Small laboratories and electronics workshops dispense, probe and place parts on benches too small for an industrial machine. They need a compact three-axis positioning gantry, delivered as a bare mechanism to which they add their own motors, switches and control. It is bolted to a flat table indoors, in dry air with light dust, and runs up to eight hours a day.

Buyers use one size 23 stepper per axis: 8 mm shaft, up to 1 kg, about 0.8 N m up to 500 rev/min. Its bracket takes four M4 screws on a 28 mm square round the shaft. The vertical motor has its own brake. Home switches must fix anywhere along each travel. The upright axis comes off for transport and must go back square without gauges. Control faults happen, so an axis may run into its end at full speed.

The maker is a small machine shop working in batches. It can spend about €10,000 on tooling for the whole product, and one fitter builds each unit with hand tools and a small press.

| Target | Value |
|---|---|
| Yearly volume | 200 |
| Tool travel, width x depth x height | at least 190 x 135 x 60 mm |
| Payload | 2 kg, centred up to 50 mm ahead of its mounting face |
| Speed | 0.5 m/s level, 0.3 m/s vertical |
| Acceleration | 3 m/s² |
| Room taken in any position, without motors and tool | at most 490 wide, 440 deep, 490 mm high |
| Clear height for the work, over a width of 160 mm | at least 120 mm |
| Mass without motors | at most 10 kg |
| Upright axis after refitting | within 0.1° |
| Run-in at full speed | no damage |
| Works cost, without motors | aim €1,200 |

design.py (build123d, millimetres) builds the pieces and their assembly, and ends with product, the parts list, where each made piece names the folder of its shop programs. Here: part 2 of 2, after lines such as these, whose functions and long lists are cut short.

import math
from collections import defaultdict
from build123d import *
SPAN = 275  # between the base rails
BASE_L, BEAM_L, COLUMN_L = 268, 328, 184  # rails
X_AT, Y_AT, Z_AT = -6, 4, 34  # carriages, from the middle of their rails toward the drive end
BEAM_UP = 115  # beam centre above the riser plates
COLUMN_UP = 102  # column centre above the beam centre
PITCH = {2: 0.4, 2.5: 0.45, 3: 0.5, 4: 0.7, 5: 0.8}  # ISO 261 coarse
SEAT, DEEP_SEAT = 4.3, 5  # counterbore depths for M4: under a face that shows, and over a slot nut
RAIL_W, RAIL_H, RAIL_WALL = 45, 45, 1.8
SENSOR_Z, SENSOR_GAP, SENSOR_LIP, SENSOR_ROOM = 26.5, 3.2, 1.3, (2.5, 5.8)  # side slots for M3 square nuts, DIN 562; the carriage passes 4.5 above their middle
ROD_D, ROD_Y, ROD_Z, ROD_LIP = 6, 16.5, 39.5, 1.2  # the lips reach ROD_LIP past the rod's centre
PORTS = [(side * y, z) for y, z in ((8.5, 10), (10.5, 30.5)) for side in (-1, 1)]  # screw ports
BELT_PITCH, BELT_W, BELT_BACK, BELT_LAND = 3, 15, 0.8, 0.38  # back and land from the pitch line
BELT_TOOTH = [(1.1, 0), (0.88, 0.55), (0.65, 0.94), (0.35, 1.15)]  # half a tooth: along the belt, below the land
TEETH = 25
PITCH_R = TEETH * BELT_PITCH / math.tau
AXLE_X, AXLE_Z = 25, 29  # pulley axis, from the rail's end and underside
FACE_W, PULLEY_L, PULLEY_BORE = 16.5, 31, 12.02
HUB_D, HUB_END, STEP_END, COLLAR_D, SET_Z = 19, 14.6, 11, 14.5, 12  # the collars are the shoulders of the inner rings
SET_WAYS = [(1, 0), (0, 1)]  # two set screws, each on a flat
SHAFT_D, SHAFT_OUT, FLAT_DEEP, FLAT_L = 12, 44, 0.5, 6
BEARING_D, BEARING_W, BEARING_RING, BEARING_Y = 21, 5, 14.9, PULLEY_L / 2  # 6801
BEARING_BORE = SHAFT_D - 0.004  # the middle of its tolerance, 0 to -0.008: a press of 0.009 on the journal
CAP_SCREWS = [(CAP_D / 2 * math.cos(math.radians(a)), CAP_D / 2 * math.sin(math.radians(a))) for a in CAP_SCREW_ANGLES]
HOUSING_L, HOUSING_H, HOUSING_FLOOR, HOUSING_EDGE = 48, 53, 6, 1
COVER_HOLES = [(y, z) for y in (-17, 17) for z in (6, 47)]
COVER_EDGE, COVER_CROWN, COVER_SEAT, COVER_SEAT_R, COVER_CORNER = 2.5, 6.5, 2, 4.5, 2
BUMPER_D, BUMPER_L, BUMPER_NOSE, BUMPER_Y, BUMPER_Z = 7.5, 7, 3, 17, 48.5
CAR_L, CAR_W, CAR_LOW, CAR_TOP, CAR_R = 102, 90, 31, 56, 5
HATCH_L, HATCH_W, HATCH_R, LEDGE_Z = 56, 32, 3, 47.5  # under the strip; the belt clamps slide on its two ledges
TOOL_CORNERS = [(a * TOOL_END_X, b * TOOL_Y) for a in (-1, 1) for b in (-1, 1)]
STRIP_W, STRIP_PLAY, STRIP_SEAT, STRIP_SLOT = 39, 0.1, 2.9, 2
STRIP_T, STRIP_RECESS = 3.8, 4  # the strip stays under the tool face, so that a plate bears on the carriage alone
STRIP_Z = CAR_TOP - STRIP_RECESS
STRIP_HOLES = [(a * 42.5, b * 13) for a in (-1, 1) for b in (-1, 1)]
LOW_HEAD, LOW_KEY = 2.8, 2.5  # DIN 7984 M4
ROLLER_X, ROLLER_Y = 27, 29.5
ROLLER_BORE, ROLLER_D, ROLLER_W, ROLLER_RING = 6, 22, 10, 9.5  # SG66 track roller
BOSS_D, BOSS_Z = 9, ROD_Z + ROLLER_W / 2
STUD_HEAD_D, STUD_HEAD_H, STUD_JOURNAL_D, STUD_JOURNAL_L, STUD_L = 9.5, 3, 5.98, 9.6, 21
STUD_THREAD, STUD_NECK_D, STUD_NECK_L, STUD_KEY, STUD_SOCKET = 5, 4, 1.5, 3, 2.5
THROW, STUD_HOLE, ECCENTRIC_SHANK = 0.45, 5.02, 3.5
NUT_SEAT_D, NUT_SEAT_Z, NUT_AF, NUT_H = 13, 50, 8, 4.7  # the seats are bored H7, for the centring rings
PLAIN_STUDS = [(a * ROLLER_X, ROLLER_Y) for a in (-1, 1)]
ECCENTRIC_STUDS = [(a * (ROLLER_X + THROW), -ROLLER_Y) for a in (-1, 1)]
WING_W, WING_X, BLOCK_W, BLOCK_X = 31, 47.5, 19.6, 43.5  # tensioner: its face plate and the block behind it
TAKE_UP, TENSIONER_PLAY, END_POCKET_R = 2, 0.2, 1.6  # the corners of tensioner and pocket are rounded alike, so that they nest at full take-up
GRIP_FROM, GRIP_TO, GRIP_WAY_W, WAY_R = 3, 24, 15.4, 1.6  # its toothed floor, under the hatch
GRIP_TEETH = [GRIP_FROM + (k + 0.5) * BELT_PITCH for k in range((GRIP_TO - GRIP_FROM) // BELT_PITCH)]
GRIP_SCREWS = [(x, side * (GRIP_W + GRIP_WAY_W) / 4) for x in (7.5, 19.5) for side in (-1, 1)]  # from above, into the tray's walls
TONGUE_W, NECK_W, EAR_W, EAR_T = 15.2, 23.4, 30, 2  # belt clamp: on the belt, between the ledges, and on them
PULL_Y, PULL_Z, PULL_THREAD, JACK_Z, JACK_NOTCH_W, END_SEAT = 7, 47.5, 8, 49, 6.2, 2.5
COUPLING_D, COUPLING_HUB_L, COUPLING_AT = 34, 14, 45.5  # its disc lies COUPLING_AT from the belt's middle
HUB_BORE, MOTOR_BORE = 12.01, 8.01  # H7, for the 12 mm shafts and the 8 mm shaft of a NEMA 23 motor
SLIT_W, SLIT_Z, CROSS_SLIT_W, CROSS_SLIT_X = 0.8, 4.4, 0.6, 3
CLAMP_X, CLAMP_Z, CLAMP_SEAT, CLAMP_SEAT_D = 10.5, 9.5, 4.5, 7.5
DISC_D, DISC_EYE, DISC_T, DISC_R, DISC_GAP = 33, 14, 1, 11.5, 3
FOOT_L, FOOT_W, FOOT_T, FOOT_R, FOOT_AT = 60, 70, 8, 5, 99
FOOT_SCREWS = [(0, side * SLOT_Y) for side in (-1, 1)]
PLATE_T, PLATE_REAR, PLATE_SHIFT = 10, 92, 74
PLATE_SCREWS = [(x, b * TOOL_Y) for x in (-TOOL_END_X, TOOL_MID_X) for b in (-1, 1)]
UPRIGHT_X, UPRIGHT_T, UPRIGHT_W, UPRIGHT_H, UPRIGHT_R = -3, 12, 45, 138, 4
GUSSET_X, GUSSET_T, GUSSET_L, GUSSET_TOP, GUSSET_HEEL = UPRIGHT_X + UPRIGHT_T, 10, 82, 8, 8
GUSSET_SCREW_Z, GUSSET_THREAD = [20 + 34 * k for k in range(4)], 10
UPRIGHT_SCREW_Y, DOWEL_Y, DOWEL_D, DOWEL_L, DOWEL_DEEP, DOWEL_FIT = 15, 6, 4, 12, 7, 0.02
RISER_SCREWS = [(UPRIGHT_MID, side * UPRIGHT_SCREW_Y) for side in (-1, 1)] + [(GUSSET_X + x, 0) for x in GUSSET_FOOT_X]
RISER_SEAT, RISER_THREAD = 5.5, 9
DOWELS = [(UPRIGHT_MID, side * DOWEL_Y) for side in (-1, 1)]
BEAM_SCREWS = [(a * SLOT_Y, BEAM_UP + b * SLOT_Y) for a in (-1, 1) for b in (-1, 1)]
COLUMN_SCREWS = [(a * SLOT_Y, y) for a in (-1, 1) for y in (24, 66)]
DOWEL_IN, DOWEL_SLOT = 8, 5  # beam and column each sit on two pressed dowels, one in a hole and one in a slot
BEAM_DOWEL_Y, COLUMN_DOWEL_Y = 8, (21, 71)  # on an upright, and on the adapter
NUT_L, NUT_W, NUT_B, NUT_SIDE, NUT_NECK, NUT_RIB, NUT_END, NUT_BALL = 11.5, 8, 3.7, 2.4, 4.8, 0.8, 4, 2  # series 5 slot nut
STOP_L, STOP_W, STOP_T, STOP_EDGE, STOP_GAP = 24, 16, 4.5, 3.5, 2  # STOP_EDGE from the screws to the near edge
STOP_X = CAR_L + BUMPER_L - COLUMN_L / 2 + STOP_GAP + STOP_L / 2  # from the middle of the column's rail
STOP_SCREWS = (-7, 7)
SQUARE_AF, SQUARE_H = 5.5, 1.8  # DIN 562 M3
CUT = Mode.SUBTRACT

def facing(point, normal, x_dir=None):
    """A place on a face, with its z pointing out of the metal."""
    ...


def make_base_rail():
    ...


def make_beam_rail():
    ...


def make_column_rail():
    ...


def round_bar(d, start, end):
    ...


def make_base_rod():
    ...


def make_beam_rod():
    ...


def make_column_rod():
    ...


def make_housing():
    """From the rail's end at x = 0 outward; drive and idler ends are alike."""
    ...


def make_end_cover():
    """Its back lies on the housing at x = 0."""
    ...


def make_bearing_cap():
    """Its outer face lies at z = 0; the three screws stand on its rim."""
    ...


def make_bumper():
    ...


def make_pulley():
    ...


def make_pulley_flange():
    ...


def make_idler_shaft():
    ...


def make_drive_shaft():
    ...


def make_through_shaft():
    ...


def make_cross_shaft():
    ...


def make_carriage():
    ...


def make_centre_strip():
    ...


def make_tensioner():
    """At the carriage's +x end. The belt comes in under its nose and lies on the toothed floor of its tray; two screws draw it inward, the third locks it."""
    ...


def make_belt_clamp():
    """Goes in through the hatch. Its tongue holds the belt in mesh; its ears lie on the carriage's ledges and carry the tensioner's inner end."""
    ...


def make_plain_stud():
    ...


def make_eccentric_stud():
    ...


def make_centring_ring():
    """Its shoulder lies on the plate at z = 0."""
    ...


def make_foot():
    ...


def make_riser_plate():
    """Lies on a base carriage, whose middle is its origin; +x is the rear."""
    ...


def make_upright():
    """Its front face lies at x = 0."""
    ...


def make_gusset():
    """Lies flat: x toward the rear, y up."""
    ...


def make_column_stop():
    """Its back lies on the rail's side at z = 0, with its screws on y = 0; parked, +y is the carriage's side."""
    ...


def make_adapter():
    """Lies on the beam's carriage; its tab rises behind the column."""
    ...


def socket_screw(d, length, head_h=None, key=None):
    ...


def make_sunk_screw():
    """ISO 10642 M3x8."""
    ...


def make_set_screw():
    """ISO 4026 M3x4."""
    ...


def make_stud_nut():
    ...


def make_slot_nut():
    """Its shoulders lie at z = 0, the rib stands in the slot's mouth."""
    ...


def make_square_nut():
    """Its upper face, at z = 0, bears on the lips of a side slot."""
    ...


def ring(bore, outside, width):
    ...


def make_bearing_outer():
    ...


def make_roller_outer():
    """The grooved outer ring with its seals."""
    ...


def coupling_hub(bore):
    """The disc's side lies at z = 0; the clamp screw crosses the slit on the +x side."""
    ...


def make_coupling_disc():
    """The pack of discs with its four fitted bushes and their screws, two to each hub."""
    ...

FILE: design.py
def belt(rail_length, at):
    """Round both pulleys, in mesh with the tensioners of a carriage at x = at."""
    run, wrap = rail_length + 2 * AXLE_X, math.pi * PITCH_R
    loop = 2 * (run + wrap)

    def spot(s, out):
        """s along the pitch line from the carriage's middle, out from that line."""
        side, s = 1, (s + at + run / 2) % loop
        if s > loop / 2:
            side, s = -1, s - loop / 2
        turn = max(s - run, 0) / PITCH_R
        return side * (min(s, run) - run / 2 + (PITCH_R + out) * math.sin(turn)), AXLE_Z + side * (PITCH_R + out) * math.cos(turn)

    tooth = [(-u, v) for u, v in BELT_TOOTH] + BELT_TOOTH[::-1]
    teeth = [spot(GRIP_TEETH[0] + k * BELT_PITCH + u, -BELT_LAND - v) for k in range(round(loop / BELT_PITCH)) for u, v in tooth]
    with BuildPart() as part:
        with BuildSketch(Plane.XZ):
            with Locations((0, AXLE_Z)):
                SlotCenterToCenter(run, 2 * (PITCH_R + BELT_BACK))
            Polygon(*teeth, align=None, mode=CUT)  # the cut ends lie a few millimetres apart between the clamps, and are drawn closed
        extrude(amount=BELT_W / 2, both=True)
    return part.part


# ---------------------------------------------------------------- Where the copies go

PLACES, BODIES = defaultdict(list), defaultdict(list, frame=[])
JOINS, JOINTS, COUPLES, STOPS = [], [], [], []
FLIP = Rot(180, 0, 0)
SHAFT_COUPLING, MOTOR_COUPLING = ("Shaft hub", "Coupling disc", "Shaft hub"), ("Input hub", "Motor coupling disc", "Motor hub")


def fit(piece, place, body):
    """Adds a copy to a body, and gives its name."""
    PLACES[piece].append(place)
    name = f"{piece}-{len(PLACES[piece])}"
    BODIES[body].append(name)
    return name


def way(place, *direction):
    return [round(v, 6) for v in (Location((0, 0, 0), place.orientation) * Pos(*direction)).position]


def put(copies, place=None, direction=(0, 0, 1), travel=20):
    """A step of the assembly: the copies come from a direction of that place."""
    copies = [copies] if isinstance(copies, str) else copies
    return {"put": copies, "from": way(place, *direction), "travel": travel} if place else {"put": copies}


def group(name, steps, *way_in):
    """Steps that are done aside, and the step that brings their result in."""
    return [{"group": name, "steps": steps}, put(f"@{name}", *way_in)]


def screws(piece, places, body, travel=20):
    return put([fit(piece, place, body) for place in places], places[0], (0, 0, 1), travel)


def hinge(name, on, place):
    JOINTS.append({"name": name, "type": "hinge", "on": on, "moves": name, "at": list(place.position), "axis": way(place, 0, 0, 1)})


def fit_carriage(name, place, body, axis, rods):
    carriage = fit("Carriage", place, body)
    steps, nuts = [put(carriage)], []
    for k, (end, side) in enumerate((end, side) for side in (1, -1) for end in (-1, 1)):
        seat, wheel = place * Location((end * ROLLER_X, side * ROLLER_Y, BOSS_Z - ROLLER_W), 90 - 90 * end), f"{name} roller {k + 1}"
        inner, outer = fit("Roller inner ring", seat, body), fit("Roller outer ring", seat, wheel)
        steps += [put([inner, outer], place, (0, 0, -1)), put(fit("Plain stud" if side > 0 else "Eccentric stud", seat, body), place, (0, 0, -1), 30)]
        hinge(wheel, body, seat)
        COUPLES.append({"follows": wheel, "drive": axis, "between": [outer, rods[side]], "friction": True})
    steps.append(screws("Stud nut", [place * Pos(x, y, NUT_SEAT_Z) for x, y in ECCENTRIC_STUDS], body))
    return carriage, steps


def fit_tensioner(place, body):
    """Into the carriage from below, on the bench. Its screws are only started, until the belt is clamped."""
    tensioner = fit("Tensioner", place, body)
    return tensioner, [put(tensioner, place, (0, 0, -1), 30),
                       screws("Screw M2.5x12", [place * facing((CAR_L / 2 - END_SEAT, s * PULL_Y, PULL_Z), (1, 0, 0)) for s in (-1, 1)], body),
                       screws("Screw M3x8", [place * facing((BLOCK_X - TAKE_UP + 8, 0, JACK_Z), (1, 0, 0))], body)]


def fit_clamp(place, body):
    """From above, onto the belt's end that lies in the tensioner's tray."""
    return [put(fit("Belt clamp", place, body), place), screws("Screw M2x10", [place * Pos(x, y, LEDGE_Z + EAR_T) for x, y in GRIP_SCREWS], body)]


def fit_pulley(name, place, shaft_piece, body, housing_body):
    """A spindle: each bearing is pressed on by its inner ring, up to the pulley's collar."""
    wheel, shaft, out, sides = fit("Pulley", place, body), fit(shaft_piece, place, body), SHAFT_D / 2 - FLAT_DEEP + 4, (place, place * FLIP)
    steps = [put(wheel)]
    for side in sides:
        flange = fit("Pulley flange", side * Pos(0, 0, FACE_W / 2), body)
        JOINS.append([flange, wheel, "stake"])
        steps.append(put(flange, side))
    steps += [put(shaft, place, (0, 0, 1), 70), *[screws("Set screw M3x4", [place * facing((x * out, y * out, SET_Z), (x, y, 0))], body) for x, y in SET_WAYS]]
    for side in sides:
        seat = side * Pos(0, 0, BEARING_Y)
        inner, outer = fit("Bearing inner ring", seat, body), fit("Bearing outer ring", seat, housing_body)
        JOINS.append([inner, shaft, "press"])
        steps.append(put([inner, outer], side, (0, 0, 1), 35))
    return wheel, shaft, group(name, steps, place, (0, 0, 1), 80)


def fit_cap(place, body):
    return [put(fit("Bearing cap", place, body), place, (0, 0, 1), 40), screws("Sunk screw M3x8", [place * Pos(x, y) for x, y in CAP_SCREWS], body)]


def fit_module(name, kind, place, length, at, axis, body, rider, drive_shaft, out, nuts, square_nuts=()):
    """A belt module with its drive end at +x. out: the side (in y) on which its shaft stands out; nuts: (x, y) of its slot nuts; square_nuts: places of those in its side slots."""
    rail_copy = fit(f"{kind} rail", place, body)
    rods = {s: fit(f"{kind} rod", place * facing((0, s * ROD_Y, ROD_Z), (1, 0, 0)), body) for s in (-1, 1)}
    JOINS.extend([copy, rail_copy, "crimp"] for copy in rods.values())
    slot_nuts = [fit("Slot nut M4", place * Pos(x, y, RAIL_WALL) * FLIP, body) for x, y in nuts] + [fit("Square nut M3", place * spot, body) for spot in square_nuts]
    steps = [put(rail_copy), *[put(copy, place, (0, s, 0)) for s, copy in rods.items()], put(slot_nuts, place, (1, 0, 0), length + 20)]
    seat, belt_copy = place * Pos(at, 0, 0), fit(f"{kind} belt", place, body)
    carriage, carriage_steps = fit_carriage(name, seat, rider, axis, rods)
    ends, tensioners, pulleys, shafts, clamps, covers = {"drive": 1, "idler": -1}, {}, {}, {}, [], []
    for role, end in ends.items():
        anchor = seat * Rot(0, 0, 90 - 90 * end)
        tensioners[role], more = fit_tensioner(anchor, rider)
        carriage_steps += more
        clamps += fit_clamp(anchor, rider)
    steps += group(f"{name} carriage", carriage_steps, place, (1, 0, 0), length)
    for role, end in ends.items():
        here = place * Location((end * length / 2, 0, 0), 90 - 90 * end)
        housing = fit("Housing", here, body)
        bumpers = [fit("Bumper", here * facing((0, s * BUMPER_Y, BUMPER_Z), (-1, 0, 0)), body) for s in (-1, 1)]
        JOINS.extend([copy, housing, "press"] for copy in bumpers)
        steps += group(f"{name} {role} housing", [put(housing), put(bumpers, here, (-1, 0, 0))], here, (1, 0, 0))
        steps.append(screws("Screw M4x16", [here * facing((HOUSING_FLOOR, y, z), (1, 0, 0)) for y, z in PORTS], body, 65))
        turning = f"{axis} drive" if role == "drive" else f"{name} idler"
        turn = (GRIP_TEETH[0] + end * at - length / 2 - AXLE_X) % BELT_PITCH / PITCH_R  # a groove meets each tooth of the belt
        axle = here * facing((AXLE_X, 0, AXLE_Z), (0, end * out, 0), (math.sin(turn), 0, math.cos(turn)))
        far, near = (here * facing((AXLE_X, s * RAIL_W / 2, AXLE_Z), (0, s, 0), (-s, 0, 0)) for s in (-end * out, end * out))
        pulleys[role], shafts[role], spindle = fit_pulley(f"{name} {role} pulley", axle, drive_shaft if role == "drive" else "Idler shaft", turning, body)
        steps += [*fit_cap(far, body), *spindle, *fit_cap(near, body)]
        if role == "idler":
            hinge(turning, body, axle)
            COUPLES.append({"follows": turning, "drive": f"{axis} drive", "between": [pulleys["idler"], pulleys["drive"]], "belt": belt_copy})
        elif not any(joint["name"] == turning for joint in JOINTS):
            hinge(turning, body, axle)
            COUPLES.append({"follows": turning, "drive": axis, "ratio": out * 360 / (TEETH * BELT_PITCH), "between": [pulleys[role], tensioners[role]], "belt": belt_copy})
        STOPS.append({"joint": axis, "at": end * (length - CAR_L - 2 * BUMPER_L) / 2 - at, "between": [carriage, bumpers[0]]})
        covers += [put(fit("End cover", here * Pos(HOUSING_L, 0, 0), body), here, (1, 0, 0)),
                   screws("Screw M4x8", [here * facing((HOUSING_L + COVER_SEAT, y, z), (1, 0, 0)) for y, z in COVER_HOLES], body)]
    # Once clamped, the belt is tensioned at each end in turn, with the carriage run to the other end of the rail
    steps += [{"put": [belt_copy], "in_place": "threaded"}, *clamps, *covers, put(fit("Centre strip", seat * Pos(0, 0, STRIP_Z), rider), place),
              screws("Low head screw M4x6", [seat * Pos(x, y, STRIP_Z + STRIP_T - STRIP_SEAT) for x, y in STRIP_HOLES], rider)]
    return shafts["drive"], steps


def fit_coupling(place, body, parts, *shafts):
    """The disc lies at place, and z points away from the pulley shaft. parts: the unit's inner hub, disc and outer hub."""
    sides = [side * Pos(0, 0, DISC_GAP / 2) for side in (place * FLIP * Rot(0, 0, 90), place)]
    hubs = [fit(piece, side, body) for piece, side in zip(parts[::2], sides)]
    JOINS.extend([hub, shaft, "clamp"] for hub, shaft in zip(hubs, shafts))
    return [put([*hubs, fit(parts[1], place, body)]), *[screws("Clamp screw M4x12", [side * facing((CLAMP_X, CLAMP_SEAT, CLAMP_Z), (0, 1, 0))], body, 30) for side in sides]]


def pressed(piece, places, plate, body):
    """Dowels or rings, pressed into a plate."""
    pins = [fit(piece, place, body) for place in places]
    JOINS.extend([pin, plate, "press"] for pin in pins)
    return put(pins, places[0])


def fit_rings(place, plate, body):
    return pressed("Centring ring", [place * Pos(x, y) * FLIP for x, y in ECCENTRIC_STUDS], plate, body)


def fit_feet(place):
    steps = []
    for x in (-FOOT_AT, FOOT_AT):
        steps += [put(fit("Foot", place * Pos(x, 0, -FOOT_T), "frame"), place, (0, 0, -1)),
                  screws("Screw M4x8", [place * Pos(x + u, y, DEEP_SEAT - FOOT_T) * FLIP for u, y in FOOT_SCREWS], "frame")]
    return steps


def fit_riser(name, place):
    plate, top = fit("Riser plate", place, "bridge"), place * Pos(0, 0, PLATE_T)
    upright = fit("Upright", top * Pos(UPRIGHT_X, 0, 0), "bridge")
    steps = [put(plate), fit_rings(place, plate, "bridge"), pressed("Dowel 4x12", [top * Pos(x, y, -DOWEL_L / 2) for x, y in DOWELS], plate, "bridge"),
             *group(f"{name} upright", [put(upright), pressed("Dowel 4x12", [top * facing((UPRIGHT_X + DOWEL_IN, BEAM_DOWEL_Y, BEAM_UP), (-1, 0, 0))], upright, "bridge")], place),
             put(fit("Gusset", top * Pos(GUSSET_X, 0, 0) * Rot(90, 0, 0), "bridge"), place, (1, 0, 0), 100),
             screws("Screw M5x12", [place * Pos(x, y, RISER_SEAT) * FLIP for x, y in RISER_SCREWS], "bridge"),
             screws("Screw M4x16", [top * facing((UPRIGHT_X + SEAT, 0, z), (-1, 0, 0)) for z in GUSSET_SCREW_Z], "bridge", 25)]
    return [*group(name, steps, place), screws("Screw M4x12", [top * Pos(x, y, -SEAT) for x, y in PLATE_SCREWS], "bridge")]


def slide(name, on, moves, place, length, at):
    half = (length - CAR_L - 2 * BUMPER_L) / 2
    JOINTS.append({"name": name, "type": "slide", "on": on, "moves": moves, "at": list((place * Pos(at, 0, ROD_Z)).position), "axis": way(place, 1, 0, 0), "range": [-half - at, half - at]})


LEFT, RIGHT = (facing((s * SPAN / 2, 0, FOOT_T), (0, 0, 1), (0, 1, 0)) for s in (-1, 1))
BEAM = facing((0, X_AT + UPRIGHT_X, FOOT_T + CAR_TOP + PLATE_T + BEAM_UP), (0, -1, 0), (1, 0, 0))
ADAPTER = BEAM * Pos(Y_AT, 0, CAR_TOP)
COLUMN = ADAPTER * Location((0, COLUMN_UP, PLATE_T), -90)
STOP_SEAT = facing((STOP_X, -RAIL_W / 2, SENSOR_Z), (0, -1, 0), (1, 0, 0))  # on the column's rail, away from its motor


def coupling_place(module, length, side, turn):
    return module * facing((length / 2 + AXLE_X, side * COUPLING_AT, AXLE_Z), (0, side, 0), (1, 0, 0)) * Rot(0, 0, turn)


def fit_gantry():
    slide("x", "frame", "bridge", RIGHT, BASE_L, X_AT)
    slide("y", "bridge", "saddle", BEAM, BEAM_L, Y_AT)
    slide("z", "saddle", "tool", COLUMN, COLUMN_L, Z_AT)
    foot_nuts = [(s * FOOT_AT + x, y) for s in (-1, 1) for x, y in FOOT_SCREWS]
    beam_nuts = [(s * SPAN / 2 + x, z - BEAM_UP) for s in (-1, 1) for x, z in BEAM_SCREWS]
    column_nuts = [(COLUMN_UP - y, x) for x, y in COLUMN_SCREWS]
    left_shaft, left = fit_module("left", "Base", LEFT, BASE_L, X_AT, "x", "frame", "bridge", "Drive shaft", -1, foot_nuts)
    right_shaft, right = fit_module("right", "Base", RIGHT, BASE_L, X_AT, "x", "frame", "bridge", "Through shaft", -1, foot_nuts)
    beam_shaft, beam = fit_module("beam", "Beam", BEAM, BEAM_L, Y_AT, "y", "bridge", "saddle", "Drive shaft", 1, beam_nuts)
    column_shaft, column = fit_module("column", "Column", COLUMN, COLUMN_L, Z_AT, "z", "saddle", "tool", "Drive shaft", 1, column_nuts,
                                      [STOP_SEAT * Pos(x, 0, -SENSOR_LIP) for x in STOP_SCREWS])
    cross = fit("Cross shaft", facing((0, BASE_L / 2 + AXLE_X, FOOT_T + AXLE_Z), (1, 0, 0)), "x drive")
    left_link, right_link = coupling_place(LEFT, BASE_L, -1, 150), coupling_place(RIGHT, BASE_L, 1, 150)
    adapter = fit("Adapter", ADAPTER, "saddle")
    dowels = pressed("Dowel 4x12", [ADAPTER * Pos(0, y, PLATE_T - DOWEL_IN) for y in COLUMN_DOWEL_Y], adapter, "saddle")
    column += [*group("adapter", [put(adapter), fit_rings(ADAPTER, adapter, "saddle"), dowels], ADAPTER, (0, 0, -1)),
               screws("Screw M4x10", [ADAPTER * Pos(x, y, DEEP_SEAT) * FLIP for x, y in COLUMN_SCREWS], "saddle"),
               put(fit("Column stop", COLUMN * STOP_SEAT, "saddle"), COLUMN * STOP_SEAT),
               screws("Screw M3x8", [COLUMN * STOP_SEAT * Pos(x, 0, STOP_T) for x in STOP_SCREWS], "saddle")]
    order = [*group("left module", left + fit_feet(LEFT)),
             *group("left coupling", fit_coupling(left_link, "x drive", SHAFT_COUPLING, left_shaft, cross), left_link),
             put(cross, left_link),
             *group("right coupling", fit_coupling(right_link, "x drive", SHAFT_COUPLING, right_shaft, cross), left_link),
             *group("right module", right + fit_feet(RIGHT), left_link),
             *fit_riser("left riser", LEFT * Pos(X_AT, 0, CAR_TOP)),
             *fit_riser("right riser", RIGHT * Pos(X_AT, 0, CAR_TOP)),
             *group("beam module", beam, BEAM),
             screws("Screw M4x12", [BEAM * Pos(x, y, DEEP_SEAT - UPRIGHT_T) * FLIP for x, y in beam_nuts], "bridge"),
             *group("column module", column, BEAM),
             screws("Screw M4x12", [ADAPTER * Pos(x, y, PLATE_T - SEAT) for x, y in TOOL_CORNERS], "saddle", 17)]
    for axis, place, shaft in (("x", coupling_place(RIGHT, BASE_L, -1, 120), right_shaft), ("y", coupling_place(BEAM, BEAM_L, 1, 135), beam_shaft),
                               ("z", coupling_place(COLUMN, COLUMN_L, 1, 120), column_shaft)):
        order += group(f"{axis} motor coupling", fit_coupling(place, f"{axis} drive", MOTOR_COUPLING, shaft), place)
    return order


def copies(piece, shape):
    return [place * shape for place in PLACES[piece]]


if __name__ == "__main__":
    ORDER = fit_gantry()
    assembly = Compound(children=[
        *copies("Base rail", make_base_rail()),  # Base rail
        *copies("Beam rail", make_beam_rail()),  # Beam rail
        *copies("Column rail", make_column_rail()),  # Column rail
        *copies("Base rod", make_base_rod()),  # Base rod
        *copies("Beam rod", make_beam_rod()),  # Beam rod
        *copies("Column rod", make_column_rod()),  # Column rod
        *copies("Housing", make_housing()),  # Housing
        *copies("End cover", make_end_cover()),  # End cover
        *copies("Bearing cap", make_bearing_cap()),  # Bearing cap
        *copies("Bumper", make_bumper()),  # Bumper
        *copies("Pulley", make_pulley()),  # Pulley
        *copies("Pulley flange", make_pulley_flange()),  # Pulley flange
        *copies("Idler shaft", make_idler_shaft()),  # Idler shaft
        *copies("Drive shaft", make_drive_shaft()),  # Drive shaft
        *copies("Through shaft", make_through_shaft()),  # Through shaft
        *copies("Cross shaft", make_cross_shaft()),  # Cross shaft
        *copies("Carriage", make_carriage()),  # Carriage
        *copies("Centre strip", make_centre_strip()),  # Centre strip
        *copies("Tensioner", make_tensioner()),  # Tensioner
        *copies("Belt clamp", make_belt_clamp()),  # Belt clamp
        *copies("Plain stud", make_plain_stud()),  # Plain stud
        *copies("Eccentric stud", make_eccentric_stud()),  # Eccentric stud
        *copies("Centring ring", make_centring_ring()),  # Centring ring
        *copies("Foot", make_foot()),  # Foot
        *copies("Riser plate", make_riser_plate()),  # Riser plate
        *copies("Upright", make_upright()),  # Upright
        *copies("Gusset", make_gusset()),  # Gusset
        *copies("Adapter", make_adapter()),  # Adapter
        *copies("Column stop", make_column_stop()),  # Column stop
        *copies("Base belt", belt(BASE_L, X_AT)),  # Base belt
        *copies("Beam belt", belt(BEAM_L, Y_AT)),  # Beam belt
        *copies("Column belt", belt(COLUMN_L, Z_AT)),  # Column belt
        *copies("Bearing inner ring", ring(BEARING_BORE, BEARING_RING, BEARING_W)),  # Bearing inner ring
        *copies("Bearing outer ring", make_bearing_outer()),  # Bearing outer ring
        *copies("Roller inner ring", ring(ROLLER_BORE, ROLLER_RING, ROLLER_W)),  # Roller inner ring
        *copies("Roller outer ring", make_roller_outer()),  # Roller outer ring
        *copies("Shaft hub", coupling_hub(HUB_BORE)),  # Shaft hub
        *copies("Coupling disc", make_coupling_disc()),  # Coupling disc
        *copies("Input hub", coupling_hub(HUB_BORE)),  # Input hub
        *copies("Motor coupling disc", make_coupling_disc()),  # Motor coupling disc
        *copies("Motor hub", coupling_hub(MOTOR_BORE)),  # Motor hub
        *copies("Clamp screw M4x12", socket_screw(4, 12)),  # Clamp screw M4x12
        *copies("Dowel 4x12", round_bar(DOWEL_D, 0, DOWEL_L)),  # Dowel 4x12
        *copies("Slot nut M4", make_slot_nut()),  # Slot nut M4
        *copies("Square nut M3", make_square_nut()),  # Square nut M3
        *copies("Stud nut", make_stud_nut()),  # Stud nut
        *copies("Set screw M3x4", make_set_screw()),  # Set screw M3x4
        *copies("Sunk screw M3x8", make_sunk_screw()),  # Sunk screw M3x8
        *copies("Low head screw M4x6", socket_screw(4, 6, LOW_HEAD, LOW_KEY)),  # Low head screw M4x6
        *copies("Screw M2x10", socket_screw(2, 10)),  # Screw M2x10
        *copies("Screw M2.5x12", socket_screw(2.5, 12)),  # Screw M2.5x12
        *copies("Screw M3x8", socket_screw(3, 8)),  # Screw M3x8
        *copies("Screw M4x8", socket_screw(4, 8)),  # Screw M4x8
        *copies("Screw M4x10", socket_screw(4, 10)),  # Screw M4x10
        *copies("Screw M4x12", socket_screw(4, 12)),  # Screw M4x12
        *copies("Screw M4x16", socket_screw(4, 16)),  # Screw M4x16
        *copies("Screw M5x12", socket_screw(5, 12)),  # Screw M5x12
    ])

    def made(names, material, finish, **more):
        return {name: {"folder": name.lower().replace(" ", "_"), "material": material, "finish": finish, **more} for name in names}

    def thread(male, d, start, end):
        return {"male": male, "d": d, "pitch": PITCH[d], "from": start, "to": end}

    def belt_entry(length):
        cut = 2 * (length + 2 * AXLE_X - GRIP_FROM) + TEETH * BELT_PITCH
        return {"bought": f"timing belt round-tooth 3 mm, 15 wide, open, {cut} long", "material": "rubber", "finish": "black rubber", "grams": round(0.033 * cut), "flexible": True}

    def coupling_entries(parts, bore, grams):
        unit = {"bought": f"single-disc coupling {COUPLING_D} x {2 * COUPLING_HUB_L + DISC_GAP}, clamp hubs, bores {bore:.0f} and {HUB_BORE:.0f}, 4 N m"}
        hub = {**unit, "material": "aluminium 6061-T6", "finish": "#17603f anodised aluminium",
               "threads": [thread(False, 4, [CLAMP_X, -SLIT_W / 2, CLAMP_Z], [CLAMP_X, -DISC_R, CLAMP_Z])]}
        disc = {**unit, "material": "stainless spring steel 301", "finish": "stainless steel"}
        return {name: {**entry, "grams": mass} for name, entry, mass in zip(parts, (hub, disc, hub), grams)}

    ROLLER = {"bought": "track roller bearing SG66 6 x 22 x 10, U groove for 6 mm rod, sealed", "material": "bearing steel 100Cr6", "finish": "steel"}
    product = {
        "name": "Three-axis belt gantry, 45 series",
        "yearly": 200,

        "pieces": {
            **made(["Base rail", "Beam rail", "Column rail"], "aluminium 6063-T6", "#b3a393 anodised aluminium", set=True),
            **made(["Base rod", "Beam rod", "Column rod", "Cross shaft"], "hardened shaft steel", "chrome"),
            **made(["Housing", "End cover", "Bearing cap", "Centre strip", "Tensioner", "Belt clamp", "Foot", "Riser plate", "Upright", "Gusset", "Adapter", "Column stop"], "aluminium 6061-T6", "#1c1c24 anodised aluminium"),
            **made(["Carriage"], "aluminium 6061-T6", "#1c1c24 anodised aluminium", threads=[thread(False, STUD_THREAD, [x, y, BOSS_Z], [x, y, CAR_TOP]) for x, y in PLAIN_STUDS]),
            **made(["Plain stud"], "alloy steel 42CrMo4", "nickel steel", threads=[thread(True, STUD_THREAD, [0, 0, STUD_JOURNAL_L + STUD_NECK_L], [0, 0, STUD_L])]),
            **made(["Eccentric stud"], "alloy steel 42CrMo4", "nickel steel", threads=[thread(True, STUD_THREAD, [THROW, 0, STUD_JOURNAL_L + ECCENTRIC_SHANK + STUD_NECK_L], [THROW, 0, STUD_L])]),
            **made(["Idler shaft", "Drive shaft", "Through shaft", "Centring ring"], "stainless steel 303", "stainless steel"),
            **made(["Pulley"], "aluminium 6061-T6", "#c01828 anodised aluminium", set=True),
            **made(["Pulley flange"], "aluminium 6061-T6", "aluminium"),
            **made(["Bumper"], "TPU", "#4aa8f0 plastic"),
            "Base belt": belt_entry(BASE_L), "Beam belt": belt_entry(BEAM_L), "Column belt": belt_entry(COLUMN_L),
            "Bearing inner ring": {"bought": "BEARING 6801"}, "Bearing outer ring": {"bought": "BEARING 6801"},
            "Roller inner ring": {**ROLLER, "grams": 3}, "Roller outer ring": {**ROLLER, "grams": 15},
            **coupling_entries(SHAFT_COUPLING, HUB_BORE, (26, 10, 26)), **coupling_entries(MOTOR_COUPLING, MOTOR_BORE, (26, 10, 28)),
            "Clamp screw M4x12": {"bought": "ISO4762 M4x12", "finish": "blackened steel"},
            "Dowel 4x12": {"bought": "ISO2338 4x12"},
            "Slot nut M4": {"bought": "T-slot nut for profile, slot 5, M4, drop-in with ball, steel", "material": "mild steel", "finish": "zinc steel", "grams": 2.4,
                            "threads": [thread(False, 4, [0, 0, NUT_RIB], [0, 0, -NUT_B])]},
            "Stud nut": {"bought": "ISO4032 M5", "finish": "stainless steel"},
            "Square nut M3": {"bought": "DIN 562 M3 square nut", "material": "stainless steel 304", "finish": "stainless steel", "grams": 0.3,
                              "threads": [thread(False, 3, [0, 0, 0], [0, 0, -SQUARE_H])]},
            "Set screw M3x4": {"bought": "ISO4026 M3x4", "finish": "blackened steel"},
            "Sunk screw M3x8": {"bought": "ISO10642 M3x8", "finish": "stainless steel"},
            "Low head screw M4x6": {"bought": "DIN 7984 M4x6 low head socket screw", "material": "stainless steel 304", "finish": "stainless steel", "grams": 1.2,
                                    "threads": [thread(True, 4, [0, 0, 0], [0, 0, -6])]},
            **{name: {"bought": f"ISO4762 {name.split()[1]}", "finish": "stainless steel"} for name in PLACES if name.startswith("Screw")},
        },
        "bodies": BODIES,
        "joins": JOINS,
        "joints": JOINTS,
        "couples": COUPLES,  # 75 mm a turn: 0.4 N m lifts z with its payload at 3 m/s2, and the belt's 135 N allow 1.6 N m
        "stops": STOPS,  # each names one of the bumpers that meet there
        "order": ORDER,
        "drives": [],  # sold as bare axes: the buyer's motors go into the three free couplings; without one, z sinks onto its lower bumpers unless the column stop is turned in
        "tools": [{"on": "Carriage-4", "at": list((COLUMN * Pos(Z_AT, 0, CAR_TOP)).position), "payload_kg": 2}],
        "show": [{"move": {"z": -60}, "seconds": 0.8}, {"move": {"x": -60, "y": -95}, "seconds": 1}, {"move": {"z": 0}, "seconds": 0.6}, {"move": {"y": 90}, "seconds": 1.2},
                 {"move": {"x": 70}, "seconds": 1}, {"move": {"z": -60}, "seconds": 0.6}, {"move": {"x": 0, "y": 0, "z": 0}, "seconds": 1}],
        "spec": {"grams": 7500},
    }
